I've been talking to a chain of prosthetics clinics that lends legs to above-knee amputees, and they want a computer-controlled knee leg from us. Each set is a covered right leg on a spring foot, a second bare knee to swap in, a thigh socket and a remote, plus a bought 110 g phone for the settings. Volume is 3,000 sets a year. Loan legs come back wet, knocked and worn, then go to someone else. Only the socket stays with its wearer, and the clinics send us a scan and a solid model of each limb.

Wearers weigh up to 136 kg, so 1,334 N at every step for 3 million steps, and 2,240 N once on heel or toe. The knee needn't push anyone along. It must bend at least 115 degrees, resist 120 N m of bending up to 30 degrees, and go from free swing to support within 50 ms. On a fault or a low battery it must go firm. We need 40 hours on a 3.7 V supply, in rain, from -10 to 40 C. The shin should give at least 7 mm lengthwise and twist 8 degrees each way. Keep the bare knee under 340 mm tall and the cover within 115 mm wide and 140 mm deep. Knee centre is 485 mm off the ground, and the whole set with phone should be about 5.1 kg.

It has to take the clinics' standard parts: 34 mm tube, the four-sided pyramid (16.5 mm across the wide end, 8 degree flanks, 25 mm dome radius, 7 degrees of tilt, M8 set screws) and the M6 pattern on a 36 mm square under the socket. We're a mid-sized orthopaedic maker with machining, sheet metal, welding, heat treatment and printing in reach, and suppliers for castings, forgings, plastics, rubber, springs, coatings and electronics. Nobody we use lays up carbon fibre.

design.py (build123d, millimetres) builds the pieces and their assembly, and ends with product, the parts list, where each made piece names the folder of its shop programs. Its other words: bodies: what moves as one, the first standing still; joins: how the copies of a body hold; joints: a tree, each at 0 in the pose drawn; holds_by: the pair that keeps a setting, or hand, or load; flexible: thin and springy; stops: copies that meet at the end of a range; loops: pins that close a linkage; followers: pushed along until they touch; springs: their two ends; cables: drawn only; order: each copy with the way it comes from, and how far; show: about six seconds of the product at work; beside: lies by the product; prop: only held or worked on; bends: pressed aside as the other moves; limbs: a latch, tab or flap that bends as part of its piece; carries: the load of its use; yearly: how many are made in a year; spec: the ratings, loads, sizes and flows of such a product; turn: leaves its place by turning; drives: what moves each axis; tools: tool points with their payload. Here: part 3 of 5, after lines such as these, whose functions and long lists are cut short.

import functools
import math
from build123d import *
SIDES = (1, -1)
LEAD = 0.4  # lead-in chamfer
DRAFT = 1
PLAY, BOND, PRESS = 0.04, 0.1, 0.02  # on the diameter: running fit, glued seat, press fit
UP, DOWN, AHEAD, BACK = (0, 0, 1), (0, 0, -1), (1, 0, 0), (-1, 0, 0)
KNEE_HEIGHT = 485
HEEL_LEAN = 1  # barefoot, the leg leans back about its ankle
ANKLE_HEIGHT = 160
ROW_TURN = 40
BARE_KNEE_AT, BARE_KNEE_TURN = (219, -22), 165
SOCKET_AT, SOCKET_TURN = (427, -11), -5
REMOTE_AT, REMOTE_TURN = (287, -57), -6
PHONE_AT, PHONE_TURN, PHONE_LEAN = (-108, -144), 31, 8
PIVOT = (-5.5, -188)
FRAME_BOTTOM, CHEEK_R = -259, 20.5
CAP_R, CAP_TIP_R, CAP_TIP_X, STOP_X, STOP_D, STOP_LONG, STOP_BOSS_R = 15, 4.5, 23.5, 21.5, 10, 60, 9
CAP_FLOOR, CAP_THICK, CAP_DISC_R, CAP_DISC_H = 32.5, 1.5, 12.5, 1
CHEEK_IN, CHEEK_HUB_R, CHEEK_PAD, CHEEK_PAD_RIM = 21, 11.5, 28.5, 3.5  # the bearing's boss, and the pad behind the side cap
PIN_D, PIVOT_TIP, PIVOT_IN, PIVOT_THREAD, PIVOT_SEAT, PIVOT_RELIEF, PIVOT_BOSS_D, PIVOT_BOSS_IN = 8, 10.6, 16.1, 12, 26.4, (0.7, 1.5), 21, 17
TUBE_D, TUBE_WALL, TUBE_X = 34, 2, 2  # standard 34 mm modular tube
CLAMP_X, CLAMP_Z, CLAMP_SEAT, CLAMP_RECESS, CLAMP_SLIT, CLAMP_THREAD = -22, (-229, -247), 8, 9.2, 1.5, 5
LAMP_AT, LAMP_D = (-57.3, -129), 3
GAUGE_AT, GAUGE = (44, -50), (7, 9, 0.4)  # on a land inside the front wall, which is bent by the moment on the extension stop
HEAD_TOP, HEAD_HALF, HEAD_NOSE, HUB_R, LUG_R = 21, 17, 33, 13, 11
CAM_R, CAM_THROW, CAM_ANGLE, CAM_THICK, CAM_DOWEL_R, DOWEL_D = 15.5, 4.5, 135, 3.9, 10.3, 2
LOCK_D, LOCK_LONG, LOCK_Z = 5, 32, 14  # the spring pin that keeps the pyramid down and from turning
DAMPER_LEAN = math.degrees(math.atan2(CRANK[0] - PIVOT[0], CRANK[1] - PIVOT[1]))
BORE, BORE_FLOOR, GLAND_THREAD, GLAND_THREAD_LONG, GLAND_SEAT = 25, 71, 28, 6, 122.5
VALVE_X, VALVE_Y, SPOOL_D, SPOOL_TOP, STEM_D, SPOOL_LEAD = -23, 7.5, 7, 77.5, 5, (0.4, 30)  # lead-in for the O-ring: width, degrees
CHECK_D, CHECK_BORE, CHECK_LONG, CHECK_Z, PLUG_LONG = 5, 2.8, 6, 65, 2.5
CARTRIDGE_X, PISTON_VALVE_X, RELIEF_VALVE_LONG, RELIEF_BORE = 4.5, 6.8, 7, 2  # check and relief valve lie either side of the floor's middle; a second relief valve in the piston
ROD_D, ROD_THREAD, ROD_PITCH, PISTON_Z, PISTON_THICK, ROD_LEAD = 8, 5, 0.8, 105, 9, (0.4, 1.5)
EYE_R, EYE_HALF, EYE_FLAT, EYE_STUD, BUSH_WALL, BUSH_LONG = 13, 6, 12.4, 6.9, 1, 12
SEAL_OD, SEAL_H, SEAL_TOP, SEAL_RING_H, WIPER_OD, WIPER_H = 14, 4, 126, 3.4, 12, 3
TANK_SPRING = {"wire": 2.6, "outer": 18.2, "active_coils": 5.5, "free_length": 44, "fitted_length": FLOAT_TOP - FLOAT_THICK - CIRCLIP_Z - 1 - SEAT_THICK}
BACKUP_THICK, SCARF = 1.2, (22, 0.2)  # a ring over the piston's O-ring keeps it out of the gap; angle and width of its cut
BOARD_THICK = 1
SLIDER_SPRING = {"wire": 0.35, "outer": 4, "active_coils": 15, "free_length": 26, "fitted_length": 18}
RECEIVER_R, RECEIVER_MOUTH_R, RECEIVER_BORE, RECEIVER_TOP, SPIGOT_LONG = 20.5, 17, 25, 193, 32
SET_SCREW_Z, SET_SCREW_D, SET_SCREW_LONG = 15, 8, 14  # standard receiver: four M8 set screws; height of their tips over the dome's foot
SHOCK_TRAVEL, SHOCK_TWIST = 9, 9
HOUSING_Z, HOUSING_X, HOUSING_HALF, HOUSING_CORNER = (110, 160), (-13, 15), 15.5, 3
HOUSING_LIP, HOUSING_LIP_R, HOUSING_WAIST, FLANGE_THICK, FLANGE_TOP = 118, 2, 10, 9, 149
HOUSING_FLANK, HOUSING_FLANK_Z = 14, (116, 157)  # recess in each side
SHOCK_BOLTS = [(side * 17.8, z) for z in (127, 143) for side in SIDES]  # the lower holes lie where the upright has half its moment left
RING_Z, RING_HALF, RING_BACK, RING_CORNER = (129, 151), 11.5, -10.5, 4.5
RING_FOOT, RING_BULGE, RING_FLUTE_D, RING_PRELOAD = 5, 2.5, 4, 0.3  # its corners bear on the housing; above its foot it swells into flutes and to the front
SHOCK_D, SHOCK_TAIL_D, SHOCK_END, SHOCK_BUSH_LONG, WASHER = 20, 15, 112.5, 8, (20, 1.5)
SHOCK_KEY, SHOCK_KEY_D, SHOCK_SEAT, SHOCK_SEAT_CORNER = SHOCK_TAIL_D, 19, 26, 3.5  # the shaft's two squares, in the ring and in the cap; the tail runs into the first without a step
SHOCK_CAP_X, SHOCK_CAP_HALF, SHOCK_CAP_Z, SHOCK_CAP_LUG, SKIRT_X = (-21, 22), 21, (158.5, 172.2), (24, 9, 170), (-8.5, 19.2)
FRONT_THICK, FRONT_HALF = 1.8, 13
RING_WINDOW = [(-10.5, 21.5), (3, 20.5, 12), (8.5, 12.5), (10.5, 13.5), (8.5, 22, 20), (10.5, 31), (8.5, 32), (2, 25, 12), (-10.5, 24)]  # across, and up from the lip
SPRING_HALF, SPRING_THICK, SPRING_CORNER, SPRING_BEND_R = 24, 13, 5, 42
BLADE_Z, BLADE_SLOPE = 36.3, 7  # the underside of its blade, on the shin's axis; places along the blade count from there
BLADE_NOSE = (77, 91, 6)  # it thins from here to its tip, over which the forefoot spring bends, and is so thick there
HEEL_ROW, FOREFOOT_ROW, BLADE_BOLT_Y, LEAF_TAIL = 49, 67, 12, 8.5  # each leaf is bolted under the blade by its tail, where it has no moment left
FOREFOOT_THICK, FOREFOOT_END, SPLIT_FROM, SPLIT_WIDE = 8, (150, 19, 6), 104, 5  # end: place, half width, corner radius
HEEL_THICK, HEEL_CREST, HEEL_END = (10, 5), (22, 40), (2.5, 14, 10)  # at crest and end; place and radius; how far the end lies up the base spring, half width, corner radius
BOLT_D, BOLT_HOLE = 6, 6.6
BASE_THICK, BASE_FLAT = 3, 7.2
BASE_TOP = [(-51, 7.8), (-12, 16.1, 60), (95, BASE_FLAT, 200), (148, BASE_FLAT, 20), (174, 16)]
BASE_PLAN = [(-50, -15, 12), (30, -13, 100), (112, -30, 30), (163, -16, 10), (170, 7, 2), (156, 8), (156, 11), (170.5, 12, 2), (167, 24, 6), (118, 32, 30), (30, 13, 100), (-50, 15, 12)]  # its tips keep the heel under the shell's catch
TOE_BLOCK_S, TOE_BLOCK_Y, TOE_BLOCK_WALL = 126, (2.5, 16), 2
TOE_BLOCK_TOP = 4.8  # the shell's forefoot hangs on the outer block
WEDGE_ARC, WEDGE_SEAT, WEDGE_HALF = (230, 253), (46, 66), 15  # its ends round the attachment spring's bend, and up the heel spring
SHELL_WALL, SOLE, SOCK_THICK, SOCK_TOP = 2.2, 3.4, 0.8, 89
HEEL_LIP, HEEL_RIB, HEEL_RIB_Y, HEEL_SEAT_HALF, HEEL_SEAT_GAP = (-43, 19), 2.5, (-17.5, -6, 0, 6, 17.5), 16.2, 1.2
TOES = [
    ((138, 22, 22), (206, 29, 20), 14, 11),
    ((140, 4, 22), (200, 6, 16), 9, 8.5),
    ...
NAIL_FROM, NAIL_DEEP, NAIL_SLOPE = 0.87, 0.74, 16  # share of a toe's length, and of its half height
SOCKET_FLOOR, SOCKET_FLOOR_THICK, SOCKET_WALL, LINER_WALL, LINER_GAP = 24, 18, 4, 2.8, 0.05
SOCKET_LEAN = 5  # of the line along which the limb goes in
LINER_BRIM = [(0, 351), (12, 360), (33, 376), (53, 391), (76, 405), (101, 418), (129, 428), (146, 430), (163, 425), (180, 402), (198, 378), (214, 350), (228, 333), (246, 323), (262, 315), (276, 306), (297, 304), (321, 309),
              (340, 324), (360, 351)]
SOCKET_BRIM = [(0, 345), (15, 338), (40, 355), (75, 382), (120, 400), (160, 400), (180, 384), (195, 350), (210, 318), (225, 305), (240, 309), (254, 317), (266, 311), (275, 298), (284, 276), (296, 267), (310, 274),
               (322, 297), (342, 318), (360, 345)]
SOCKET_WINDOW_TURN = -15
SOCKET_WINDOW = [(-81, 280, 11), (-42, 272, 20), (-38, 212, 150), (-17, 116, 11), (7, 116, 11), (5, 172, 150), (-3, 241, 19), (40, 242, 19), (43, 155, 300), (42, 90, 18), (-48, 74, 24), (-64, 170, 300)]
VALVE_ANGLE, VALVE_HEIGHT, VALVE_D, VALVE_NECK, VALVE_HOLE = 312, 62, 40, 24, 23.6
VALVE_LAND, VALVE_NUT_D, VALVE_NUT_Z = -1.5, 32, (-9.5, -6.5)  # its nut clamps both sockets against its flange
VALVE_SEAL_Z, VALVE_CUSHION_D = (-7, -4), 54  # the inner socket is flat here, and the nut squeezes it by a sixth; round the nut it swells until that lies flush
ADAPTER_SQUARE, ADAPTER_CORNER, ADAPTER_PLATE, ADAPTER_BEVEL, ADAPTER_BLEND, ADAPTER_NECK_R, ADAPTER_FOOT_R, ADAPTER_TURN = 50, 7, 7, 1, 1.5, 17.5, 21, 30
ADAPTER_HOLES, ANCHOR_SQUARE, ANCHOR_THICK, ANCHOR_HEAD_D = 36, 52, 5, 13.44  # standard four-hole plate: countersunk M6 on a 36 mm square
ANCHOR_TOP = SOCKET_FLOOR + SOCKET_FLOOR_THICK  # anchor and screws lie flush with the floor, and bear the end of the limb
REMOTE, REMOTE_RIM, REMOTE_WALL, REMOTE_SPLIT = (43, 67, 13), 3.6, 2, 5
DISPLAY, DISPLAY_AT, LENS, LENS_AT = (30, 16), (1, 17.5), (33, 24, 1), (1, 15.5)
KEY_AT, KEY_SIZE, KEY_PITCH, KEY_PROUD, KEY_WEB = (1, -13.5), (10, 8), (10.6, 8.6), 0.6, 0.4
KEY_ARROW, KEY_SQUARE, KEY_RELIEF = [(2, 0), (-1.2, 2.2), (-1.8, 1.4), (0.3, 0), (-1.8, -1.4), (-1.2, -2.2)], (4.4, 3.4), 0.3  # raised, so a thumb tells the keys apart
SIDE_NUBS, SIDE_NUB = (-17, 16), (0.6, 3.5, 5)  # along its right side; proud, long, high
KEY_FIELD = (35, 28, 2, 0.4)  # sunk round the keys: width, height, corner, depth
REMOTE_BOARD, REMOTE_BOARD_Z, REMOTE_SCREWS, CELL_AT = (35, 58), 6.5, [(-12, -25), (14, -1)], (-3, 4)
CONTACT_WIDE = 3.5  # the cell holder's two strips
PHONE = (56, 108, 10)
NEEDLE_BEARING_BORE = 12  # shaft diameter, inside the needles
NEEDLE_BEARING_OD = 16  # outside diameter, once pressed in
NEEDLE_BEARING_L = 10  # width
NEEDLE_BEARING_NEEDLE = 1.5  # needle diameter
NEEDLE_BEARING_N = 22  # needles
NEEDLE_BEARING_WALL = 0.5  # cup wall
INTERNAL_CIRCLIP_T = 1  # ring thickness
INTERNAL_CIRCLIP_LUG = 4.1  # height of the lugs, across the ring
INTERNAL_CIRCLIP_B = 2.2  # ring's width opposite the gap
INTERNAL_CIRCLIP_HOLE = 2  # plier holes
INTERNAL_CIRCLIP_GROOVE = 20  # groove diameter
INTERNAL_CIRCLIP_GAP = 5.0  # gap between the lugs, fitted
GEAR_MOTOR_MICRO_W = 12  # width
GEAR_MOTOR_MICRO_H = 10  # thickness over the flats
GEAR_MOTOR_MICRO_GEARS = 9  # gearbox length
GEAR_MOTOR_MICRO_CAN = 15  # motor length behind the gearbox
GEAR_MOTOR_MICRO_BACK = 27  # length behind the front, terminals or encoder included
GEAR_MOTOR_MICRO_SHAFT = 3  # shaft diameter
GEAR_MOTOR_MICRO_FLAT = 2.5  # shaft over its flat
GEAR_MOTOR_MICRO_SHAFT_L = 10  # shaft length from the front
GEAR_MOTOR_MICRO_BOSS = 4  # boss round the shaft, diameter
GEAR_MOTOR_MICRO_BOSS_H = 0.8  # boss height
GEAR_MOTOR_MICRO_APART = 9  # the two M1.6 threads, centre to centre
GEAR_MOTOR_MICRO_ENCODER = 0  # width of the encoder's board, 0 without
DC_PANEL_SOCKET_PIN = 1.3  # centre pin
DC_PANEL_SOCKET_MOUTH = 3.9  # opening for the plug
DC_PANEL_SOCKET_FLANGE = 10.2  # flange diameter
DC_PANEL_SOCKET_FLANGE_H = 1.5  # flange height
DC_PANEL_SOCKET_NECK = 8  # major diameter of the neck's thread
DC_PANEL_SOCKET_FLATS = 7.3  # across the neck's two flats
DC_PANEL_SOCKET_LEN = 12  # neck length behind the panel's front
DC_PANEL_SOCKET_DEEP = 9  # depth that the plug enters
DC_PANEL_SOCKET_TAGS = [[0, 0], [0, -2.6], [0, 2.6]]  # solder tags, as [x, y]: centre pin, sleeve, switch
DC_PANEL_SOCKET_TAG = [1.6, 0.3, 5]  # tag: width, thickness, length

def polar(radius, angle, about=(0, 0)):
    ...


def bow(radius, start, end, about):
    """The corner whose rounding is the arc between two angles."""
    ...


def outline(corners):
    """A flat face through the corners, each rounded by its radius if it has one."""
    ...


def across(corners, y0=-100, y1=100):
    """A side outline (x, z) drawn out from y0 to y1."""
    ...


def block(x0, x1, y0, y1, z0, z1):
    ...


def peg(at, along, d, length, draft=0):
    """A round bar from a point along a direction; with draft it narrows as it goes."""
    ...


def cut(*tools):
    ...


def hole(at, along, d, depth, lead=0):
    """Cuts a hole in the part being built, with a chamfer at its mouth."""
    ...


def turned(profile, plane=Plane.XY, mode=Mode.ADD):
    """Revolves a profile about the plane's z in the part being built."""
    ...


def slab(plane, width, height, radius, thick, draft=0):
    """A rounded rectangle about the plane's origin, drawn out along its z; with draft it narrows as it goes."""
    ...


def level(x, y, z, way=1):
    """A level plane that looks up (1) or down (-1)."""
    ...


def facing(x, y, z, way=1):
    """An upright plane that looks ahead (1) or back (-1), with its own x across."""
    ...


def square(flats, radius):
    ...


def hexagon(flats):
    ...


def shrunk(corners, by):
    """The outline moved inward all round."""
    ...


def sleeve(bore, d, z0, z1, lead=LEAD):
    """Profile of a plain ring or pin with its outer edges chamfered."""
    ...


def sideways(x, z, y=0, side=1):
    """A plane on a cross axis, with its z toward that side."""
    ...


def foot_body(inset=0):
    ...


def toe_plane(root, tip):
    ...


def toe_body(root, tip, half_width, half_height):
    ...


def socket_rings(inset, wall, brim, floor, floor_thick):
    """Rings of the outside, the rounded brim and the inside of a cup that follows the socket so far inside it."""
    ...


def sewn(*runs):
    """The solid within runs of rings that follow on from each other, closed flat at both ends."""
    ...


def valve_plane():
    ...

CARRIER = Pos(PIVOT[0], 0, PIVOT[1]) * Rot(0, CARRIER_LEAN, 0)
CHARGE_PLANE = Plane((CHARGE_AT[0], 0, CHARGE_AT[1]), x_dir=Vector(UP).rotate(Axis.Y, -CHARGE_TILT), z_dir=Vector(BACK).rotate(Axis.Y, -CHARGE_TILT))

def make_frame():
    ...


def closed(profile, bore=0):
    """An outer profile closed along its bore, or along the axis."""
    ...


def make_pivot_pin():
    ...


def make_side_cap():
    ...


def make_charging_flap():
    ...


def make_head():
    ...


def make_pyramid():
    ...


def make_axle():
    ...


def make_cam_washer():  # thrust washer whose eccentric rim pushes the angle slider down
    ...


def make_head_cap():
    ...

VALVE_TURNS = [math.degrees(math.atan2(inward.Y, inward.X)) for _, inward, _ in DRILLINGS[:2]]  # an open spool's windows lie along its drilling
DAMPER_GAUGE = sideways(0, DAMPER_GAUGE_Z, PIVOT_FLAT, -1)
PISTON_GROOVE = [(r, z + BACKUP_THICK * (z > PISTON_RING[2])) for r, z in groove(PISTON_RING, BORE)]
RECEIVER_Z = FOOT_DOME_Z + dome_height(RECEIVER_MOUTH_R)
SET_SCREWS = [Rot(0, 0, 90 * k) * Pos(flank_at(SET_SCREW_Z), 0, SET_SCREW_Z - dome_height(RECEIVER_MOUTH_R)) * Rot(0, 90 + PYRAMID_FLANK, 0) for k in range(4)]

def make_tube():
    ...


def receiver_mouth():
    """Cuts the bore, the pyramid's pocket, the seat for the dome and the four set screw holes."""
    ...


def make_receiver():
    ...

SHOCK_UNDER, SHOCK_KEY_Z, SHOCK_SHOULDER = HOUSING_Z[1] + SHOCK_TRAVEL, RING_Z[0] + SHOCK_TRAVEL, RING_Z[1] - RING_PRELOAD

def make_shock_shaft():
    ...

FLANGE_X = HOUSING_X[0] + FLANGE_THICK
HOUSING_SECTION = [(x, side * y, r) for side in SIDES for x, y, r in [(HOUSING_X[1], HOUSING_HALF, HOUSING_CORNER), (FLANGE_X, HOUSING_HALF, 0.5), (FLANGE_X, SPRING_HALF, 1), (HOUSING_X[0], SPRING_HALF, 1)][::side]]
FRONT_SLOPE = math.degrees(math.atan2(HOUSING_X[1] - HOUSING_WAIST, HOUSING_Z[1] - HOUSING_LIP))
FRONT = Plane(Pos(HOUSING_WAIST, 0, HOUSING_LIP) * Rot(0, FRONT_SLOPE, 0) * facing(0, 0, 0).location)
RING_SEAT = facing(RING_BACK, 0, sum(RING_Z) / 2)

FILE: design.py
def ahead_of_housing():
    edge = HOUSING_LIP - (HOUSING_X[1] - HOUSING_WAIST) * math.tan(math.radians(FRONT_SLOPE))
    return across([(HOUSING_WAIST, HOUSING_LIP), (HOUSING_X[1], edge, HOUSING_LIP_R), (HOUSING_X[1], HOUSING_Z[0]), (30, HOUSING_Z[0]), (30, HOUSING_Z[1]), (HOUSING_X[1], HOUSING_Z[1])])


def make_shock_housing():
    with BuildPart() as housing:
        extrude(Plane.XY.offset(HOUSING_Z[0]) * outline(HOUSING_SECTION), HOUSING_Z[1] - HOUSING_Z[0])
        cut(ahead_of_housing(), slab(RING_SEAT, 2 * RING_HALF, RING_Z[1] - RING_Z[0], RING_CORNER, 40))
        for side in SIDES:
            cut(block(-20, 0, side * HOUSING_HALF, side * 30, FLANGE_TOP, HOUSING_Z[1]))
            cut(slab(facing(FLANGE_X, side * (HOUSING_FLANK + 10), sum(HOUSING_FLANK_Z) / 2), 20, HOUSING_FLANK_Z[1] - HOUSING_FLANK_Z[0], RING_CORNER, 30))
        hole((0, 0, HOUSING_Z[1]), DOWN, SHOCK_D + 2 * BUSH_WALL, SHOCK_BUSH_LONG, LEAD)
        hole((0, 0, HOUSING_Z[1]), DOWN, SHOCK_D + 0.5, HOUSING_Z[1] - RING_Z[1] + RING_CORNER)
        hole((0, 0, HOUSING_Z[0]), UP, SHOCK_TAIL_D + 2 * BUSH_WALL, RING_Z[0] - HOUSING_Z[0] + 1)
        hole((0, 0, HOUSING_Z[0]), UP, WASHER[0] + 1, SHOCK_END - HOUSING_Z[0])
        for y, z in SHOCK_BOLTS:
            hole((HOUSING_X[0], y, z), AHEAD, BOLT_D, FLANGE_THICK + 1)
    return housing.part


# the skirt meets the housing's front corners at the end of the twist
SKIRT_HALF = Vector(HOUSING_X[1] - HOUSING_CORNER, HOUSING_HALF - HOUSING_CORNER).rotate(Axis.Z, SHOCK_TWIST).Y + HOUSING_CORNER
SHOCK_CAP = [(SHOCK_CAP_X[1], SHOCK_CAP_HALF, 8), (SHOCK_CAP_X[0], SHOCK_CAP_HALF, 16), (SHOCK_CAP_X[0], -SHOCK_CAP_HALF, 16), (SHOCK_CAP_X[1], -SHOCK_CAP_HALF, 8)]
SHOCK_CAP_NOSE = [(x, side * y, r) for side in (-1, 1) for x, y, r in [(*SHOCK_CAP_LUG[:2], 1), (SHOCK_CAP_X[1], SHOCK_CAP_LUG[1] + 2, 4.5)][::side]]
SKIRT = [(x, side * y, *r) for side in SIDES for x, y, *r in [(SKIRT_X[1], SKIRT_HALF, 3.5), (SKIRT_X[0], SKIRT_HALF), (SKIRT_X[0], 30), (-30, 30)][::side]]
SHOCK_CAP_BEVEL = SHOCK_CAP_Z[1] - SHOCK_CAP_LUG[2]


def make_shock_cap():
    with BuildPart() as cap:
        extrude(Plane.XY.offset(SHOCK_CAP_Z[0]) * outline(SHOCK_CAP), SHOCK_CAP_Z[1] - SHOCK_CAP_Z[0])
        chamfer(cap.edges().group_by(Axis.Z)[-1], SHOCK_CAP_BEVEL)
        extrude(Plane.XY.offset(SHOCK_CAP_Z[0]) * outline(SHOCK_CAP + SHOCK_CAP_NOSE), SHOCK_CAP_LUG[2] - SHOCK_CAP_Z[0])
        extrude(Plane.XY.offset(SHOCK_UNDER) * outline(SKIRT), -20, mode=Mode.SUBTRACT)
        extrude(Plane.XY.offset(SHOCK_UNDER) * outline(square(SHOCK_SEAT, SHOCK_SEAT_CORNER)), 10, mode=Mode.SUBTRACT)
    return cap.part


def ring_cores():
    """The ring's square bore, and the flutes in its sides and back."""
    flutes = [peg((x, y, RING_Z[0] + RING_FOOT), UP, RING_FLUTE_D, 60) for x, y in ((RING_BACK - 0.5, 0), (0, RING_HALF), (0, -RING_HALF))]
    return [slab(level(0, 0, RING_Z[0]), SHOCK_KEY, SHOCK_KEY, 0.5, 60), *flutes]


def make_shock_ring():  # polyurethane of about 92 Shore A, for 180 N/mm
    relief = ahead_of_housing().moved(Pos(-RING_BULGE, 0, 0)) & block(0, 30, -20, 20, RING_Z[0] + RING_FOOT, RING_Z[1] + 1)
    with BuildPart() as ring:
        add(slab(RING_SEAT, 2 * RING_HALF, RING_Z[1] - RING_Z[0], RING_CORNER, 30))
        cut(ahead_of_housing(), relief)
        extrude(FRONT.offset(-RING_BULGE - 1) * outline(shrunk(RING_WINDOW, 0.15)), FRONT_THICK + RING_BULGE + 1)
        cut(*ring_cores())
    return ring.part


def make_shock_front():
    high = HOUSING_Z[1] - HOUSING_LIP - 0.5
    with BuildPart() as plate:
        add(slab(level(0, high / 2 + 0.2, 0), 2 * FRONT_HALF, high, 2.5, FRONT_THICK))
        chamfer(plate.edges().group_by(Axis.Z)[-1], 0.7)
        extrude(outline(RING_WINDOW), FRONT_THICK, mode=Mode.SUBTRACT)
    return plate.part


# ---------------------------------------------------------------- foot

SHIN = Pos(0, 0, ANKLE_HEIGHT) * Rot(0, -HEEL_LEAN, 0) * Pos(0, 0, -ANKLE_HEIGHT)
BLADE_IN_SHIN = Pos(0, 0, BLADE_Z) * Rot(0, BLADE_SLOPE, 0)
BLADE = SHIN * BLADE_IN_SHIN


def on_blade(s, h, place=BLADE):
    spot = (place * Pos(s, 0, h)).position
    return spot.X, spot.Z


UPRIGHT_BACK, BEND_R = HOUSING_X[0] - SPRING_THICK, SPRING_BEND_R + SPRING_THICK
BEND_CENTRE = (UPRIGHT_BACK + BEND_R, BLADE_Z - UPRIGHT_BACK * math.tan(math.radians(BLADE_SLOPE)) + BEND_R * math.tan(math.radians(45 - BLADE_SLOPE / 2)))
ATTACHMENT = [(HOUSING_X[0], HOUSING_Z[1]), (UPRIGHT_BACK, HOUSING_Z[1]), bow(BEND_R, 180, 270 - BLADE_SLOPE, BEND_CENTRE),
              *[(*on_blade(s, h, BLADE_IN_SHIN), r) for s, h, r in ((BLADE_NOSE[1], 0, 1.5), (*BLADE_NOSE[1:], 2), (BLADE_NOSE[0], SPRING_THICK, 10))], bow(SPRING_BEND_R, 180, 270 - BLADE_SLOPE, BEND_CENTRE)]
HEEL_BOLTS, FOREFOOT_BOLTS = ([(s, side * BLADE_BOLT_Y) for side in SIDES] for s in (HEEL_ROW, FOREFOOT_ROW))
# mouths of the holes, looking into the leaf
ATTACHMENT_HOLES = [facing(UPRIGHT_BACK, y, z) for y, z in SHOCK_BOLTS] + [Plane(BLADE_IN_SHIN * Pos(s, y)) for s, y in HEEL_BOLTS + FOREFOOT_BOLTS]
HEEL_HOLES = [Plane(BLADE * Pos(s, y)).reverse() for s, y in HEEL_BOLTS]


def slope(start, end):
    """A place on a side outline, with its x toward the next corner."""
    return Pos(start[0], 0, start[1]) * Rot(0, -math.degrees(math.atan2(end[1] - start[1], end[0] - start[0])), 0)


HEEL_SOLE = slope(*BASE_TOP[:2]) * Pos(HEEL_END[0], 0, 0)
HEEL_TIP = on_blade(0, HEEL_THICK[1], HEEL_SOLE)
HEEL_TOP = slope(HEEL_TIP, on_blade(HEEL_CREST[0], 0))
HEEL_ARCH = Plane(BLADE).offset(-HEEL_THICK[0]).intersect(HEEL_SOLE.x_axis)
HEEL = [on_blade(HEEL_ROW + LEAF_TAIL, 0), (*on_blade(HEEL_CREST[0], 0), HEEL_CREST[1]), HEEL_TIP, on_blade(0, 0, HEEL_SOLE), (HEEL_ARCH.X, HEEL_ARCH.Z, HEEL_CREST[1]), on_blade(HEEL_ROW + LEAF_TAIL, -HEEL_THICK[0])]
HEEL_PLAN = [(x, side * y, *r) for side in SIDES for x, y, *r in [(2 * HEEL_ROW, SPRING_HALF), (HEEL_CREST[0], SPRING_HALF, HEEL_CREST[1]), (HEEL_TIP[0], *HEEL_END[1:])][::side]]
FOREFOOT = [(s, side * y, *r) for side in SIDES for s, y, *r in [FOREFOOT_END, (BLADE_NOSE[1], SPRING_HALF), (FOREFOOT_ROW - LEAF_TAIL, SPRING_HALF, 2)][::side]]


def make_attachment_spring():
    with BuildPart() as spring:
        with BuildSketch(Plane.XZ):
            add(outline(ATTACHMENT))
        extrude(amount=SPRING_HALF, both=True)
        fillet(spring.edges().filter_by(Axis.X).group_by(Axis.Z)[-1], SPRING_CORNER)
        for mouth in ATTACHMENT_HOLES:  # reamed, and chamfered on the side that the wearer's weight stretches
            hole(mouth.origin, mouth.z_dir, BOLT_HOLE, SPRING_THICK, LEAD)
    return spring.part


def make_forefoot_spring():
    with BuildPart() as spring:
        with BuildSketch():
            add(outline(FOREFOOT))
            with Locations((FOREFOOT_END[0], 0)):
                SlotOverall(2 * (FOREFOOT_END[0] - SPLIT_FROM), SPLIT_WIDE, mode=Mode.SUBTRACT)
            with Locations(*FOREFOOT_BOLTS):
                Circle(BOLT_D / 2, mode=Mode.SUBTRACT)  # tapped
        extrude(amount=-FOREFOOT_THICK)
    return spring.part


def make_heel_spring():
    with BuildPart() as spring:
        with BuildSketch(Plane.XZ):
            add(outline(HEEL))
        extrude(amount=SPRING_HALF, both=True)
        extrude(outline(HEEL_PLAN), 2 * BLADE_Z, mode=Mode.INTERSECT)
        for mouth in HEEL_HOLES:
            hole(mouth.origin, mouth.z_dir, BOLT_D, HEEL_THICK[0])  # tapped
    return spring.part


def base_line(down):
    """The base spring's upper face, moved down."""
    return [(x, z - down, *r) for x, z, *r in BASE_TOP]


def make_base_spring():
    with BuildPart() as spring:
        extrude(outline(BASE_PLAN), 30)
        add(across(base_line(0) + base_line(BASE_THICK)[::-1]), mode=Mode.INTERSECT)
    return spring.part


def make_toe_block():  # the pocket on the base spring that takes one half of the forefoot spring
    under, over, tip = -FOREFOOT_THICK, 0, FOREFOOT_END[0]
    start, end = on_blade(TOE_BLOCK_S, under), on_blade(tip + TOE_BLOCK_WALL, under)
    with BuildPart() as pocket:
        with BuildSketch(Plane.XZ):
            add(outline([start, (start[0] - 4, BASE_FLAT), (BASE_TOP[3][0] - 1, BASE_FLAT), (end[0], BASE_FLAT + 1), (*on_blade(tip + TOE_BLOCK_WALL, over + TOE_BLOCK_TOP), 2),
                         on_blade(TOE_BLOCK_S + 6, over + TOE_BLOCK_TOP), on_blade(TOE_BLOCK_S + 6, over), on_blade(tip, over), on_blade(tip, under)]))
        extrude(amount=(TOE_BLOCK_Y[1] - TOE_BLOCK_Y[0]) / 2, both=True)
    return pocket.part


def make_heel_wedge():
    centre = on_blade(*BEND_CENTRE, SHIN)
    (back, front), (low, high) = (polar(BEND_R, angle, centre) for angle in WEDGE_ARC), (on_blade(s, 0, HEEL_TOP) for s in WEDGE_SEAT)
    with BuildPart() as wedge:
        with BuildSketch(Plane.XZ):
            add(outline([front, bow(BEND_R, *WEDGE_ARC, centre), back, (*low, 2), high]))
        extrude(amount=WEDGE_HALF, both=True)
    return wedge.part


def foot_outside():
    """The foot shell before it is hollowed."""
    with BuildPart() as foot:
        add(foot_body())
        for root, tip, half_width, half_height in TOES:
            plane, length = toe_plane(root, tip)
            nail = Plane(plane.location * Pos(0, NAIL_DEEP * half_height, NAIL_FROM * length) * Rot(NAIL_SLOPE - 90, 0, 0))
            add(toe_body(root, tip, half_width, half_height) - slab(nail, 1.05 * half_width, 1.15 * half_width, 0.4 * half_width, 5, -25))
    return foot.part


def foot_room(more=0, ribs=HEEL_RIB_Y, thick=HEEL_RIB):
    """The shell's hollow. The springs' heel slides down ramps of 45 degrees, and snaps under three ribs and between two."""
    x, z = HEEL_LIP[0] + more, HEEL_LIP[1] + more / 2
    back, front = (on_blade(s, HEEL_SEAT_GAP - more, HEEL_TOP) for s in (more - HEEL_SEAT_GAP, WEDGE_SEAT[0]))
    seat = across([(back[0], -1), (front[0], -1), front, back], more - HEEL_SEAT_HALF, HEEL_SEAT_HALF - more)
    catch = [across([(x - 40, 0), (x, 0), (x, z), (x - 40, z + 40)], y - thick / 2 - more, y + thick / 2 + more) - seat for y in ribs]
    return (foot_body(SHELL_WALL + more) & block(-99, 250, -99, 99, SOLE + more, 200)) - catch


def make_foot_shell():
    outside = foot_outside()
    with BuildPart() as shell:
        add(outside)
        cut(foot_room())
    return shell.part


def make_sock():
    upright = level(on_blade(UPRIGHT_BACK + SPRING_THICK / 2, SOCK_TOP, SHIN)[0], 0, SOCK_TOP - 5)
    draped = [0], 2 * HEEL_RIB_Y[-1] + HEEL_RIB  # it spans the heel's ribs
    with BuildPart() as sock:
        add(foot_room(0.05, *draped) & block(-99, 250, -99, 99, 0, SOCK_TOP))
        cut(foot_room(SOCK_THICK, *draped) & block(-99, 250, -99, 99, 0, SOCK_TOP - SOCK_THICK))
        for x, long, wide, high in ((-3, 15, 42, 5), (14, 22, 36, 2.5)):  # its cuff, tucked in
            add(slab(level(x, 0, SOCK_TOP - SOCK_THICK / 2), long, wide, 7, high, 35))
        cut(slab(upright, SPRING_THICK + 1, 2 * SPRING_HALF + 0.6, 0, 20))
    return sock.part


# ---------------------------------------------------------------- socket

SOCKET_FRAME = (0, SOCKET_WALL, SOCKET_BRIM, SOCKET_FLOOR, SOCKET_FLOOR_THICK)
INNER_SOCKET = (SOCKET_WALL + LINER_GAP, LINER_WALL, LINER_BRIM, SOCKET_FLOOR + SOCKET_FLOOR_THICK + LINER_GAP, LINER_WALL)
ADAPTER_SCREWS = [polar(ADAPTER_HOLES / math.sqrt(2), 45 + 90 * k) for k in range(4)]
SOCKET_SCREWS = [polar(ADAPTER_HOLES / math.sqrt(2), ADAPTER_TURN + 45 + 90 * k) for k in range(4)]
ADAPTER = [(ADAPTER_FOOT_R - LEAD, 0), (ADAPTER_FOOT_R, LEAD), (ADAPTER_FOOT_R, 1.5), (ADAPTER_NECK_R, 8), (ADAPTER_NECK_R, SOCKET_FLOOR - ADAPTER_PLATE, ADAPTER_BLEND),
           (ADAPTER_NECK_R + ADAPTER_BLEND, SOCKET_FLOOR - ADAPTER_PLATE)]
ANCHOR, ANCHOR_SEAT = square(ANCHOR_SQUARE, (ANCHOR_SQUARE - ADAPTER_HOLES) / 2), ANCHOR_TOP - ANCHOR_THICK
WINDOW_PLANE = Plane.XZ.rotated((0, 0, SOCKET_WINDOW_TURN))
LIMB = Rot(0, -SOCKET_LEAN, SOCKET_WINDOW_TURN)  # z along the limb, -y out of the window


def socket_window():
    return Solid.extrude(WINDOW_PLANE * outline(SOCKET_WINDOW), Plane(LIMB).y_dir * -200)


def valve_opening(d):
    return peg(valve_plane().offset(-15).origin, valve_plane().z_dir, d, 200)


def about_valve(profile):
    return Solid.revolve(Plane.XZ * outline(closed(profile)), 360, Axis.Z).moved(valve_plane().location)


def socket_end(inset):
    """What lies so far inside the socket's lower end."""
    top = VALVE_HEIGHT + VALVE_CUSHION_D
    return sewn(socket_rings(inset, SOCKET_WALL, [(0, top), (360, top)], ANCHOR_TOP + LINER_WALL / 2, 0)[0])


def valve_boss():
    """The inner socket's flat boss; the frame has a seat of the same shape."""
    r, deep = VALVE_NUT_D / 2 + 0.5, VALVE_SEAL_Z[1] - VALVE_NUT_Z[0]
    return about_valve([(r, VALVE_SEAL_Z[1]), (r + deep, VALVE_NUT_Z[0])])


def valve_swell():
    """What the inner socket has round the valve besides its wall: the boss, and a cushion that runs out into the wall."""
    cushion = about_valve([(VALVE_CUSHION_D / 2, 0), (VALVE_CUSHION_D / 2, VALVE_SEAL_Z[0]), (VALVE_NUT_D / 2 + 1.5, VALVE_NUT_Z[0])])
    return cushion & (socket_end(SOCKET_WALL + LINER_WALL / 2) + valve_boss())


def nut_room():
    return about_valve([(VALVE_NUT_D / 2 + 0.1, VALVE_SEAL_Z[0]), (VALVE_NUT_D / 2 + 0.1, 2 * VALVE_NUT_Z[0])])


def make_socket_frame():
    land = valve_plane().offset(VALVE_LAND)
    with BuildPart() as frame:
        add(sewn(*socket_rings(*SOCKET_FRAME)))
        add(about_valve([(VALVE_D / 2, VALVE_LAND), (VALVE_D / 2 + 0.5, VALVE_SEAL_Z[1])]))  # flat lands for the valve's flange and the inner socket's boss
        cut(socket_window(), valve_opening(VALVE_NECK + 0.6), peg(land.origin, land.z_dir, VALVE_D, 5), valve_boss())
        extrude(Plane.XY.offset(ANCHOR_SEAT).rotated((0, 0, ADAPTER_TURN)) * outline(shrunk(ANCHOR, -0.3)), ANCHOR_THICK + 1, mode=Mode.SUBTRACT)
        for x, y in SOCKET_SCREWS:
            hole((x, y, SOCKET_FLOOR), UP, BOLT_HOLE, SOCKET_FLOOR_THICK)
    return frame.part


def make_inner_socket():
    with BuildPart() as liner:
        add(sewn(*socket_rings(*INNER_SOCKET)))
        add(valve_swell())
        cut(nut_room(), valve_opening(VALVE_HOLE))
    return liner.part


def make_socket_adapter():
    with BuildPart() as adapter:
        turned(closed(ADAPTER))
        add(slab(level(0, 0, SOCKET_FLOOR, -1), ADAPTER_SQUARE, ADAPTER_SQUARE, ADAPTER_CORNER, ADAPTER_PLATE))
        chamfer(adapter.edges().group_by(Axis.Z)[-1], ADAPTER_BEVEL)
        receiver_mouth()
        for x, y in ADAPTER_SCREWS:
            hole((x, y, SOCKET_FLOOR), DOWN, BOLT_D, ADAPTER_PLATE)
    return adapter.part


def make_socket_anchor():
    with BuildPart() as anchor:
        extrude(outline(ANCHOR), ANCHOR_THICK)
        for x, y in ADAPTER_SCREWS:
            hole((x, y, ANCHOR_THICK), DOWN, BOLT_HOLE, ANCHOR_THICK, (ANCHOR_HEAD_D - BOLT_HOLE) / 2)
    return anchor.part


# ---------------------------------------------------------------- remote control

KEYS = [(KEY_AT[0] + u * KEY_PITCH[0], KEY_AT[1] + v * KEY_PITCH[1]) for u, v in ((0, 0), (1, 0), (0, 1), (-1, 0), (0, -1))]
REMOTE_UNDER = REMOTE[2] - REMOTE_WALL
REMOTE_BOARD_TOP = REMOTE_BOARD_Z + BOARD_THICK
REMOTE_BOARD_OUTLINE = [(0.5 + u * REMOTE_BOARD[0] / 2, v * REMOTE_BOARD[1] / 2, 2) for u, v in ((1, 1), (-1, 1), (-1, -1), (1, -1))]


def make_remote_back():
    wide, long, thick = REMOTE
    with BuildPart() as shell:
        add(slab(level(0, 0, thick, -1), wide, long, 5, thick, DRAFT))
        fillet(shell.edges().group_by(Axis.Z)[0], 2)
        cut(slab(level((REMOTE_RIM - REMOTE_WALL) / 2, 0, thick, -1), wide - REMOTE_RIM - REMOTE_WALL, long - 2 * REMOTE_RIM - 0.4, 2, REMOTE_UNDER, DRAFT))
        cut(slab(level(REMOTE_RIM - 0.2, 0, thick, -1), wide, long - 2 * REMOTE_RIM, 2, thick - REMOTE_SPLIT, DRAFT))  # the front wraps round this side
        for x, y in REMOTE_SCREWS:
            add(peg((x, y, REMOTE_WALL), UP, 7, REMOTE_BOARD_Z - REMOTE_WALL, 8))
            hole((x, y, 0), UP, 2.4, REMOTE_BOARD_Z)
            hole((x, y, 0), UP, 4.6, 2.4)
    return shell.part


def make_remote_front():
    wide, long, thick = REMOTE
    inside = long - 2 * REMOTE_RIM - 0.3
    with BuildPart() as shell:
        add(slab(level(REMOTE_RIM / 2, 0, thick, -1), wide - REMOTE_RIM, inside, 2, REMOTE_WALL, DRAFT))
        add(slab(level((wide - REMOTE_WALL) / 2 - 0.1, 0, REMOTE_UNDER, -1), REMOTE_WALL, inside - 2, 0.6, REMOTE_UNDER - REMOTE_SPLIT, DRAFT))
        for y in SIDE_NUBS:
            add(slab(level(wide / 2 - SIDE_NUB[0], y, thick, -1), 4 * SIDE_NUB[0], SIDE_NUB[1], 0.8, SIDE_NUB[2], DRAFT))
        cut(slab(level(*LENS_AT, thick, -1), LENS[0] + 0.2, LENS[1] + 0.2, 1.5, LENS[2]), slab(level(*DISPLAY_AT, thick, -1), *DISPLAY, 0.5, REMOTE_WALL))
        cut(slab(level(*KEY_AT, thick, -1), *KEY_FIELD))
        for x, y in KEYS:
            cut(slab(level(x, y, thick, -1), KEY_SIZE[0] + 0.8, KEY_SIZE[1] + 0.8, 0, REMOTE_WALL))
        for x, y in REMOTE_SCREWS:
            add(peg((x, y, REMOTE_UNDER), DOWN, 4.8, REMOTE_UNDER - REMOTE_BOARD_TOP, DRAFT))
            hole((x, y, REMOTE_BOARD_TOP), UP, 1.7, 4.5)
    return shell.part


def make_keypad():
    with BuildPart() as pad:
        for size in ((3 * KEY_PITCH[0] + 3, KEY_PITCH[1] + 4), (KEY_PITCH[0] + 4, 3 * KEY_PITCH[1] + 4)):
            add(slab(level(*KEY_AT, REMOTE_UNDER, -1), *size, 1, REMOTE_UNDER - REMOTE_BOARD_TOP))
        for x, y in KEYS:
            cut(slab(level(x, y, REMOTE_BOARD_TOP), KEY_PITCH[0] + 0.4, KEY_PITCH[1] + 0.4, 0, REMOTE_UNDER - REMOTE_BOARD_TOP - KEY_WEB))
        for x, y in KEYS:
            add(slab(level(x, y, REMOTE_UNDER), KEY_SIZE[0] - 0.4, KEY_SIZE[1] - 0.4, 1.5, REMOTE_WALL + KEY_PROUD, 3))
            add(peg((x, y, REMOTE_UNDER), DOWN, 3, 1.2))  # plunger
        add(slab(level(*KEY_AT, REMOTE[2] + KEY_PROUD), *KEY_SQUARE, 0.6, KEY_RELIEF))
        for k, at in enumerate(KEYS[1:]):
            extrude(level(*at, REMOTE[2] + KEY_PROUD).rotated((0, 0, 90 * k)) * outline(KEY_ARROW), KEY_RELIEF)
    return pad.part


def make_remote_lens():
    with BuildPart() as lens:
        with BuildSketch():
            RectangleRounded(LENS[0], LENS[1], 1.5)
        extrude(amount=LENS[2])
    return lens.part


def make_remote_board():
    with BuildPart() as board:
        with BuildSketch():
            add(outline(REMOTE_BOARD_OUTLINE))
            with Locations(*REMOTE_SCREWS):
                Circle(1.2, mode=Mode.SUBTRACT)
        extrude(amount=BOARD_THICK)
    return board.part


# ---------------------------------------------------------------- bought parts


def make_ring(bore, d, long, lead=0.2):
    """A bush, washer, magnet, pin, plug or coin cell, standing on z = 0."""
    with BuildPart() as ring:
        turned(sleeve(bore, d, 0, long, lead))
    return ring.part


def make_backup_ring():
    with BuildPart() as ring:
        turned(sleeve(2 * PISTON_GROOVE[1][0], BORE - PLAY, 0, BACKUP_THICK, 0.05))
        cut(Pos(BORE / 2, 0, BACKUP_THICK / 2) * Rot(SCARF[0], 0, 0) * slab(Plane.XY, BORE / 2, BORE / 2, 0, SCARF[1]))
    return ring.part


def make_screw(d, long, head_d, head_h, key, crown=0.3):
    with BuildPart() as screw:
        turned(closed([(0.38 * d, -long), (d / 2, 0.12 * d - long), (d / 2, 0), (head_d / 2, 0), (head_d / 2, head_h, crown), (0.6 * key, head_h)]))
        extrude(level(0, 0, head_h, -1) * outline(hexagon(key)), 0.55 * head_h, mode=Mode.SUBTRACT)
    return screw.part


def make_countersunk_screw(d, long, head_d, key):
    with BuildPart() as screw:
        turned(closed([(0.38 * d, -long), (d / 2, 0.12 * d - long), (d / 2, (d - head_d) / 2), (head_d / 2, 0)]))
        extrude(level(0, 0, 0, -1) * outline(hexagon(key)), 0.4 * d, mode=Mode.SUBTRACT)
    return screw.part


def make_tapping_screw(d, long):
    with BuildPart() as screw:
        turned(closed([(0.1 * d, -long), (d / 2, 0.8 * d - long), (d / 2, 0), (0.95 * d, 0), (0.95 * d, 0.8 * d, 0.4 * d), (0.4 * d, 0.8 * d)]))
        with BuildSketch(Plane.XY.offset(0.4 * d)):
            Rectangle(d, d / 4)
            Rectangle(d / 4, d)
        extrude(amount=d, mode=Mode.SUBTRACT)
    return screw.part


def make_set_screw(d, long):
    with BuildPart() as screw:
        turned(sleeve(0, d, -long, 0, 0.6))
        extrude(level(0, 0, 0, -1) * outline(hexagon(d / 2)), 0.39 * long, mode=Mode.SUBTRACT)
    return screw.part


def make_threaded_insert():
    with BuildPart() as insert:
        turned(closed([(1.5, -3), (1.5, 0)], 2))
    return insert.part


def make_o_ring(ring):
    with BuildPart() as seal:
        Torus((ring[0] + ring[1]) / 2, ring[1] / 2)
    return seal.part


def make_coil(spring):
    with BuildPart() as coil:
        with BuildSketch():
            Circle(spring["outer"] / 2)
            Circle(spring["outer"] / 2 - spring["wire"], mode=Mode.SUBTRACT)
        extrude(amount=spring["fitted_length"])
    return coil.part


def make_compensator_spring():
    return make_coil(TANK_SPRING)


def make_slider_spring():
    return make_coil(SLIDER_SPRING)


def make_needle_bearing_cup():
    with BuildPart() as cup:
        Cylinder(NEEDLE_BEARING_OD / 2, NEEDLE_BEARING_L)
        fillet(cup.edges().filter_by(GeomType.CIRCLE), 0.8 * NEEDLE_BEARING_WALL)  # drawn and rolled over
        Cylinder(NEEDLE_BEARING_OD / 2 - NEEDLE_BEARING_WALL, NEEDLE_BEARING_L - 2 * NEEDLE_BEARING_WALL, mode=Mode.SUBTRACT)
        Cylinder(NEEDLE_BEARING_BORE / 2 + 0.2 * NEEDLE_BEARING_NEEDLE, NEEDLE_BEARING_L, mode=Mode.SUBTRACT)  # the lips keep the cage in
    return Pos(0, 0, NEEDLE_BEARING_L / 2) * cup.part


def make_needle_bearing_needles():
    middle, room = (NEEDLE_BEARING_BORE + NEEDLE_BEARING_NEEDLE) / 2, NEEDLE_BEARING_L - 2 * NEEDLE_BEARING_WALL
    with BuildPart() as needles:
        Cylinder(middle + 0.25 * NEEDLE_BEARING_NEEDLE, room - 0.2)  # the cage
        Cylinder(middle - 0.2 * NEEDLE_BEARING_NEEDLE, room, mode=Mode.SUBTRACT)
        with PolarLocations(middle, NEEDLE_BEARING_N):
            Cylinder(NEEDLE_BEARING_NEEDLE / 2 - 0.01, room - 0.4 * NEEDLE_BEARING_NEEDLE - 0.6)
    return Pos(0, 0, NEEDLE_BEARING_L / 2) * needles.part

def make_flanged_bush():
    with BuildPart() as bush:
        turned(closed([(4.8, -4.5), (5 + PRESS / 2, -3.9), (5 + PRESS / 2, 0), (7.5, 0), (7.5, 1)], PIN_D))
    return bush.part


def make_rod_seal():
    r, w = ROD_D / 2, (SEAL_OD - ROD_D) / 2
    with BuildPart() as seal:
        turned([(r + u * w, v * SEAL_H) for u, v in ((0.5, 0.55), (0.3, 1), (0.12, 1), (-0.02, 0.82), (0.05, 0.4), (0.05, 0), (0.95, 0), (0.95, 0.4), (1.02, 0.82), (0.88, 1), (0.7, 1))])
    return seal.part


def make_internal_circlip_ring():
    outer = INTERNAL_CIRCLIP_GROOVE / 2  # it presses on the groove's floor
    reach, across = outer - INTERNAL_CIRCLIP_LUG + INTERNAL_CIRCLIP_HOLE, INTERNAL_CIRCLIP_GAP / 2 + INTERNAL_CIRCLIP_HOLE  # a plier hole from the middle of the ring, and of the gap
    turn = math.asin(across / reach)
    with BuildPart() as ring:
        with BuildSketch() as flat:
            Circle(outer + INTERNAL_CIRCLIP_B)
            with Locations((0, -0.2 * INTERNAL_CIRCLIP_B)):
                Circle(outer - 0.8 * INTERNAL_CIRCLIP_B, mode=Mode.SUBTRACT)  # off centre: the ring thins towards its lugs
            with Locations(Location((0, 0, 0), (0, 0, math.degrees(turn)))):
                with Locations((-INTERNAL_CIRCLIP_GAP / 4, -outer)):
                    Rectangle(2 * INTERNAL_CIRCLIP_HOLE + INTERNAL_CIRCLIP_GAP / 2, 2 * INTERNAL_CIRCLIP_LUG)
            mirror(about=Plane.YZ)
            Circle(outer, mode=Mode.INTERSECT)
            Rectangle(INTERNAL_CIRCLIP_GAP, 2 * outer, align=(Align.CENTER, Align.MAX), mode=Mode.SUBTRACT)
            fillet(flat.vertices(), 0.2 * INTERNAL_CIRCLIP_B)
            with Locations(*[(side * across, -reach * math.cos(turn)) for side in (-1, 1)]):
                Circle(INTERNAL_CIRCLIP_HOLE / 2, mode=Mode.SUBTRACT)  # for the pliers
        extrude(amount=INTERNAL_CIRCLIP_T)
    return ring.part


def make_check_valve():  # opens toward +z
    with BuildPart() as valve:
        turned(sleeve(CHECK_BORE, CHECK_D + PRESS, 0, CHECK_LONG, 0.2))
        hole((0, 0, CHECK_LONG), DOWN, CHECK_D - 0.8, CHECK_LONG - 2)
        add(peg((0, 0, 2), UP, CHECK_BORE + 0.4, 1.6))  # poppet
    return valve.part


def make_relief_valve():  # opens toward -z
    with BuildPart() as valve:
        turned(sleeve(RELIEF_BORE - 0.7, CHECK_D + PRESS, 0, RELIEF_VALVE_LONG, 0.2))
        hole((0, 0, 0), UP, CHECK_D - 0.8, RELIEF_VALVE_LONG - 1)
        add(peg((0, 0, RELIEF_VALVE_LONG - 1), DOWN, CHECK_BORE + 0.4, 1.2))  # poppet
    return valve.part


def make_gear_motor_micro_motor():
    end = -GEAR_MOTOR_MICRO_GEARS - GEAR_MOTOR_MICRO_CAN
    top = Align.CENTER, Align.CENTER, Align.MAX
    with BuildPart() as motor:
        Box(GEAR_MOTOR_MICRO_W, GEAR_MOTOR_MICRO_H, 1.5, align=top)  # front plate
        with Locations((0, 0, -GEAR_MOTOR_MICRO_GEARS + 1)):
            Box(GEAR_MOTOR_MICRO_W, GEAR_MOTOR_MICRO_H, 1, align=top)
        with Locations((GEAR_MOTOR_MICRO_W / 2 - 1.1, 1.1 - GEAR_MOTOR_MICRO_H / 2, -0.5), (1.1 - GEAR_MOTOR_MICRO_W / 2, GEAR_MOTOR_MICRO_H / 2 - 1.1, -0.5)):
            Cylinder(1, GEAR_MOTOR_MICRO_GEARS - 1, align=top)  # posts between the plates
        with Locations((-1.8, -1.8, 0.8 - GEAR_MOTOR_MICRO_GEARS)):
            Cylinder(2.9, 3.2, align=(Align.CENTER, Align.CENTER, Align.MIN))  # a middle gear
        Cylinder(GEAR_MOTOR_MICRO_BOSS / 2, GEAR_MOTOR_MICRO_BOSS_H, align=(Align.CENTER, Align.CENTER, Align.MIN))
        Cylinder(GEAR_MOTOR_MICRO_SHAFT / 2 + 0.03, 4, mode=Mode.SUBTRACT)
        with Locations((-GEAR_MOTOR_MICRO_APART / 2, 0, 0), (GEAR_MOTOR_MICRO_APART / 2, 0, 0)):
            Cylinder(0.8, 4, mode=Mode.SUBTRACT)
        with BuildSketch(Plane.XY.offset(-GEAR_MOTOR_MICRO_GEARS)):
            Circle(GEAR_MOTOR_MICRO_W / 2)
            Rectangle(GEAR_MOTOR_MICRO_W + 1, GEAR_MOTOR_MICRO_H, mode=Mode.INTERSECT)
        extrude(amount=-GEAR_MOTOR_MICRO_CAN)
        with Locations((0, 0, end)):
            Cylinder(2.5, 1, align=top)  # rear bearing
        with Locations((-4, 0, end), (4, 0, end)):
            Box(0.4, 1.8, 3, align=top)  # terminals
        if GEAR_MOTOR_MICRO_ENCODER:
            with Locations((0, 0, end - 2)):
                Box(GEAR_MOTOR_MICRO_ENCODER, GEAR_MOTOR_MICRO_H, 1, align=top)
                Cylinder(0.5, 4, align=top)
            with Locations((0, 0, -GEAR_MOTOR_MICRO_BACK)):
                Cylinder(3.8, 3, align=(Align.CENTER, Align.CENTER, Align.MIN))  # magnet on the motor's rear shaft
    return motor.part


def make_gear_motor_micro_shaft():
    with BuildPart() as shaft:
        with Locations((0, 0, -4.5)):
            Cylinder(GEAR_MOTOR_MICRO_SHAFT / 2, GEAR_MOTOR_MICRO_SHAFT_L + 4.5, align=(Align.CENTER, Align.CENTER, Align.MIN))
        with Locations((0, GEAR_MOTOR_MICRO_FLAT - GEAR_MOTOR_MICRO_SHAFT / 2, GEAR_MOTOR_MICRO_BOSS_H + 0.2)):
            Box(GEAR_MOTOR_MICRO_SHAFT, GEAR_MOTOR_MICRO_SHAFT, GEAR_MOTOR_MICRO_SHAFT_L, align=(Align.CENTER, Align.MIN, Align.MIN), mode=Mode.SUBTRACT)
        with BuildSketch(Plane.XY.offset(-4.5)):
            Circle(3.3)
            with PolarLocations(3.5, 22):
                Rectangle(0.9, 0.5)  # teeth of the last gear
        extrude(amount=2.8)
    return shaft.part


def make_dc_panel_socket_body():
    with BuildPart() as body:
        Cylinder(DC_PANEL_SOCKET_NECK / 2, DC_PANEL_SOCKET_LEN, align=(Align.CENTER, Align.CENTER, Align.MAX))
        Box(DC_PANEL_SOCKET_NECK, DC_PANEL_SOCKET_FLATS, 2 * DC_PANEL_SOCKET_LEN, mode=Mode.INTERSECT)  # two flats keep it from turning
        Cylinder(DC_PANEL_SOCKET_FLANGE / 2, DC_PANEL_SOCKET_FLANGE_H, align=(Align.CENTER, Align.CENTER, Align.MIN))
        chamfer(body.edges().group_by(Axis.Z)[-1], 0.5)
        with Locations((0, 0, DC_PANEL_SOCKET_FLANGE_H)):
            Cylinder(DC_PANEL_SOCKET_MOUTH / 2, DC_PANEL_SOCKET_DEEP, align=(Align.CENTER, Align.CENTER, Align.MAX), mode=Mode.SUBTRACT)
    return body.part


def make_dc_panel_socket_metal():
    wide, thick, long = DC_PANEL_SOCKET_TAG
    with BuildPart() as metal:
        with Locations((0, 0, DC_PANEL_SOCKET_FLANGE_H - DC_PANEL_SOCKET_DEEP)):
            Cylinder(DC_PANEL_SOCKET_PIN / 2, DC_PANEL_SOCKET_DEEP - 1, align=(Align.CENTER, Align.CENTER, Align.MIN))
        fillet(metal.edges().group_by(Axis.Z)[-1], 0.3 * DC_PANEL_SOCKET_PIN)
        for x, y in DC_PANEL_SOCKET_TAGS:
            with Locations((x, y, -DC_PANEL_SOCKET_LEN - long / 2)):
                Box(wide, thick, long)
            with Locations(Location((x, y, -DC_PANEL_SOCKET_LEN - 0.65 * long), (90, 0, 0))):
                Cylinder(0.28 * wide, 2, mode=Mode.SUBTRACT)  # wire eye
    return metal.part


def make_status_lamp():
    with BuildPart() as lamp:
        turned(closed([(LAMP_D / 2, -6), (LAMP_D / 2, 0), (3, 0), (3, 0.8, 0.6), (1, 1)]))
    return lamp.part


def make_tile(wide, long, thick, radius=0.5):
    """A cell, display or screen, lying on z = 0."""
    with BuildPart() as tile:
        with BuildSketch():
            RectangleRounded(wide, long, radius)
        extrude(amount=thick)
    return tile.part


def make_cell_holder():
    half = CONTACT_WIDE / 2
    with BuildPart() as holder:
        turned(sleeve(0, 22, 0, 4.2, 0.2))
        hole((0, 0, 1), UP, 20.3, 4)
        cut(block(-half, half, -12, 2.5, 0, 1.2), block(-half, half, 9.5, 12, 0, 5))
    return holder.part


def make_cell_contact(strip):
    with BuildPart() as contact:
        with BuildSketch(Plane.YZ):
            add(outline(strip))
        extrude(amount=CONTACT_WIDE / 2, both=True)
    return contact.part


def make_suction_valve_seat():
    with BuildPart() as seat:
        turned(closed([(VALVE_NECK / 2, VALVE_NUT_Z[0]), (VALVE_NECK / 2, VALVE_LAND), (VALVE_D / 2, VALVE_LAND), (VALVE_D / 2, VALVE_LAND + 1, 0.6), (10, 1.5)], 18))
    return seat.part


def make_suction_valve_body():
    with BuildPart() as body:
        turned(closed([(9, VALVE_NUT_Z[0]), (9, 2), (7.5, 9, 1)], 10))
    return body.part


PHONE_STAND = (45, 42)  # height of its hinge, and its reach on the floor


def make_phone():
    wide, long, thick = PHONE
    hinge = Vector(0, 0, PHONE_STAND[0]).rotate(Axis.X, -PHONE_LEAN)
    back = Plane(Rot(90 - PHONE_LEAN, 0, 0) * Pos(0, long / 2, 0))
    with BuildPart() as phone:
        add(slab(back, wide, long, 8, thick))
        fillet(phone.faces().sort_by(Axis(back.origin, back.z_dir))[-1].edges(), 1.5)
        for y, size in ((1, (wide - 8, long - 24, 0.5)), (long / 2 - 5, (12, 1.6, 0.7)), (6.5 - long / 2, (11, 4, 1.9))):  # screen, earpiece, home key
            cut(slab(Plane(back.location * Pos(0, y, thick - 0.5)), *size, 1))
        extrude(Plane.YZ * outline([(hinge.Y - 1, hinge.Z), (PHONE_STAND[1], 0), (PHONE_STAND[1] + 3, 0), (hinge.Y - 1, hinge.Z + 4)]), 8, both=True)  # its stand
    return phone.part


# ---------------------------------------------------------------- places

ROW = Rot(0, 0, ROW_TURN)
KNEES = [SHIN * Pos(-TUBE_X, 0, KNEE_HEIGHT), ROW * Pos(*BARE_KNEE_AT, -FRAME_BOTTOM) * Rot(0, 0, BARE_KNEE_TURN)]
DAMPERS = [knee * Pos(PIVOT[0], 0, PIVOT[1]) * Rot(0, DAMPER_LEAN, 0) for knee in KNEES]
CARRIERS = [knee * CARRIER for knee in KNEES]
VALVES = [damper * Pos(VALVE_X, side * VALVE_Y, 0) for damper in DAMPERS for side in SIDES]
SPOOLS = [valve * Rot(0, 0, turn) for valve, turn in zip(VALVES, len(DAMPERS) * VALVE_TURNS)]
SOCKET = ROW * Pos(*SOCKET_AT) * Rot(0, 0, SOCKET_TURN)
ADAPTER_PLACE = SOCKET * Rot(0, 0, ADAPTER_TURN)
VALVE_PLACE = SOCKET * valve_plane().location
SET_SCREW_PLACES = [mouth * screw * Pos(0, 0, SET_SCREW_LONG) for mouth in (SHIN * Pos(0, 0, RECEIVER_Z), ADAPTER_PLACE) for screw in SET_SCREWS]
REMOTE_PLACE = ROW * Pos(*REMOTE_AT) * Rot(0, 0, REMOTE_TURN) * Rot(90 - DRAFT, 0, 0) * Pos(0, REMOTE[1] / 2, -REMOTE[2])
PHONE_PLACE = ROW * Pos(*PHONE_AT) * Rot(0, 0, PHONE_TURN)


def both_sides(places, x, z, y):
    return [place * sideways(x, z, y, side).location for place in places for side in SIDES]


def along_dampers(z):
    return [damper * Pos(0, 0, z) for damper in DAMPERS]


def spot(place, x=0, y=0, z=0):
    return [round(v, 4) for v in (place * Pos(x, y, z)).position]


def way(place, x=0, y=0, z=0):
    return [round(v, 6) for v in (place * Pos(x, y, z)).position - place.position]


def copies(piece, places):
    return [place * piece for place in places]


if __name__ == "__main__":
    assembly = Compound(children=[
        Location() * make_foot_shell(),  # Foot shell-1
        Location() * make_sock(),  # Sock-1
        Location() * make_base_spring(),  # Base spring-1
        *copies(make_toe_block(), [Pos(0, side * sum(TOE_BLOCK_Y) / 2, 0) for side in SIDES]),  # Toe block
        BLADE * make_forefoot_spring(),  # Forefoot spring-1
        SHIN * make_attachment_spring(),  # Attachment spring-1
        Location() * make_heel_spring(),  # Heel spring-1
        Location() * make_heel_wedge(),  # Heel wedge-1
        *copies(make_screw(6, 22, 10.5, 3.3, 4, 2.7), [BLADE * Pos(s, y, SPRING_THICK) for s, y in HEEL_BOLTS + FOREFOOT_BOLTS]),  # Spring bolt
        SHIN * make_shock_housing(),  # Shock housing-1
        *copies(make_screw(6, 22, 10.5, 3.3, 4, 2.7), [SHIN * facing(UPRIGHT_BACK, y, z, -1).location for y, z in SHOCK_BOLTS]),  # Housing bolt
        SHIN * Pos(0, 0, HOUSING_Z[1] - SHOCK_BUSH_LONG) * make_ring(SHOCK_D, SHOCK_D + 2 * BUSH_WALL + 2 * PRESS, SHOCK_BUSH_LONG),  # Upper shock bush-1
        SHIN * Pos(0, 0, SHOCK_END + 0.5) * make_ring(SHOCK_TAIL_D, SHOCK_TAIL_D + 2 * BUSH_WALL + 2 * PRESS, SHOCK_BUSH_LONG),  # Lower shock bush-1
        SHIN * make_shock_ring(),  # Shock ring-1
        SHIN * FRONT.location * make_shock_front(),  # Shock front-1
        SHIN * make_shock_shaft(),  # Shock shaft-1
        SHIN * make_shock_cap(),  # Shock cap-1
        SHIN * Pos(0, 0, SHOCK_END - WASHER[1]) * make_ring(6.4, *WASHER),  # Shock washer-1
        SHIN * level(0, 0, SHOCK_END - WASHER[1], -1).location * make_screw(6, 10, 10.5, 3.3, 4, 2.7),  # Shock screw-1
        SHIN * Pos(0, 0, RECEIVER_Z) * make_receiver(),  # Receiver-1
        *copies(make_set_screw(SET_SCREW_D, SET_SCREW_LONG), SET_SCREW_PLACES),  # Set screw
        SHIN * Pos(0, 0, RECEIVER_TOP) * make_tube(),  # Tube-1
        *copies(make_frame(), KNEES),  # Frame
        *copies(make_pivot_pin(), both_sides(KNEES, *PIVOT, 0)),  # Pivot pin
        *copies(make_tile(*GAUGE), [place for knee, damper in zip(KNEES, DAMPERS) for place in (knee * facing(GAUGE_AT[0], 0, GAUGE_AT[1], -1).location, damper * DAMPER_GAUGE.location)]),  # Moment gauge
        *copies(make_screw(CLAMP_THREAD, 20, 8.5, 5, 4), [knee * sideways(CLAMP_X, z, CLAMP_SEAT).location for knee in KNEES for z in CLAMP_Z]),  # Clamp screw
        *copies(make_needle_bearing_cup(), both_sides(KNEES, 0, 0, CHEEK_IN + 0.3)),  # Needle bearing cup
        *copies(make_needle_bearing_needles(), both_sides(KNEES, 0, 0, CHEEK_IN + 0.3)),  # Needle bearing rollers
        *copies(make_ring(0, STOP_D, STOP_LONG, LEAD), [knee * sideways(STOP_X, 0, -STOP_LONG / 2).location for knee in KNEES]),  # Stop pin
        *copies(make_side_cap(), both_sides(KNEES, 0, 0, CAP_FLOOR)),  # Side cap
        *copies(make_dc_panel_socket_body(), [knee * CHARGE_PLANE.location for knee in KNEES]),  # Charging socket
        *copies(make_dc_panel_socket_metal(), [knee * CHARGE_PLANE.location for knee in KNEES]),  # Charging socket metal
        *copies(make_charging_flap(), [knee * CHARGE_PLANE.location for knee in KNEES]),  # Charging flap
        *copies(make_status_lamp(), [knee * facing(LAMP_AT[0], 0, LAMP_AT[1], -1).location for knee in KNEES]),  # Status lamp
        *copies(make_head(), KNEES),  # Head
        *copies(make_pyramid(), [knee * Pos(0, 0, HEAD_TOP) for knee in KNEES]),  # Pyramid
        *copies(make_ring(LOCK_D / 2, LOCK_D + 2 * PRESS, LOCK_LONG, LEAD), [knee * sideways(0, LOCK_Z, -LOCK_LONG / 2).location for knee in KNEES]),  # Cross pin
        *copies(make_head_cap(), KNEES),  # Head cap
        *copies(make_axle(), [knee * Plane.XZ.location for knee in KNEES]),  # Axle
        *copies(make_cam_washer(), [knee * Plane.XZ.offset(y).location for knee in KNEES for y in (-HEAD_HALF - CAM_THICK, HEAD_HALF)]),  # Cam washer
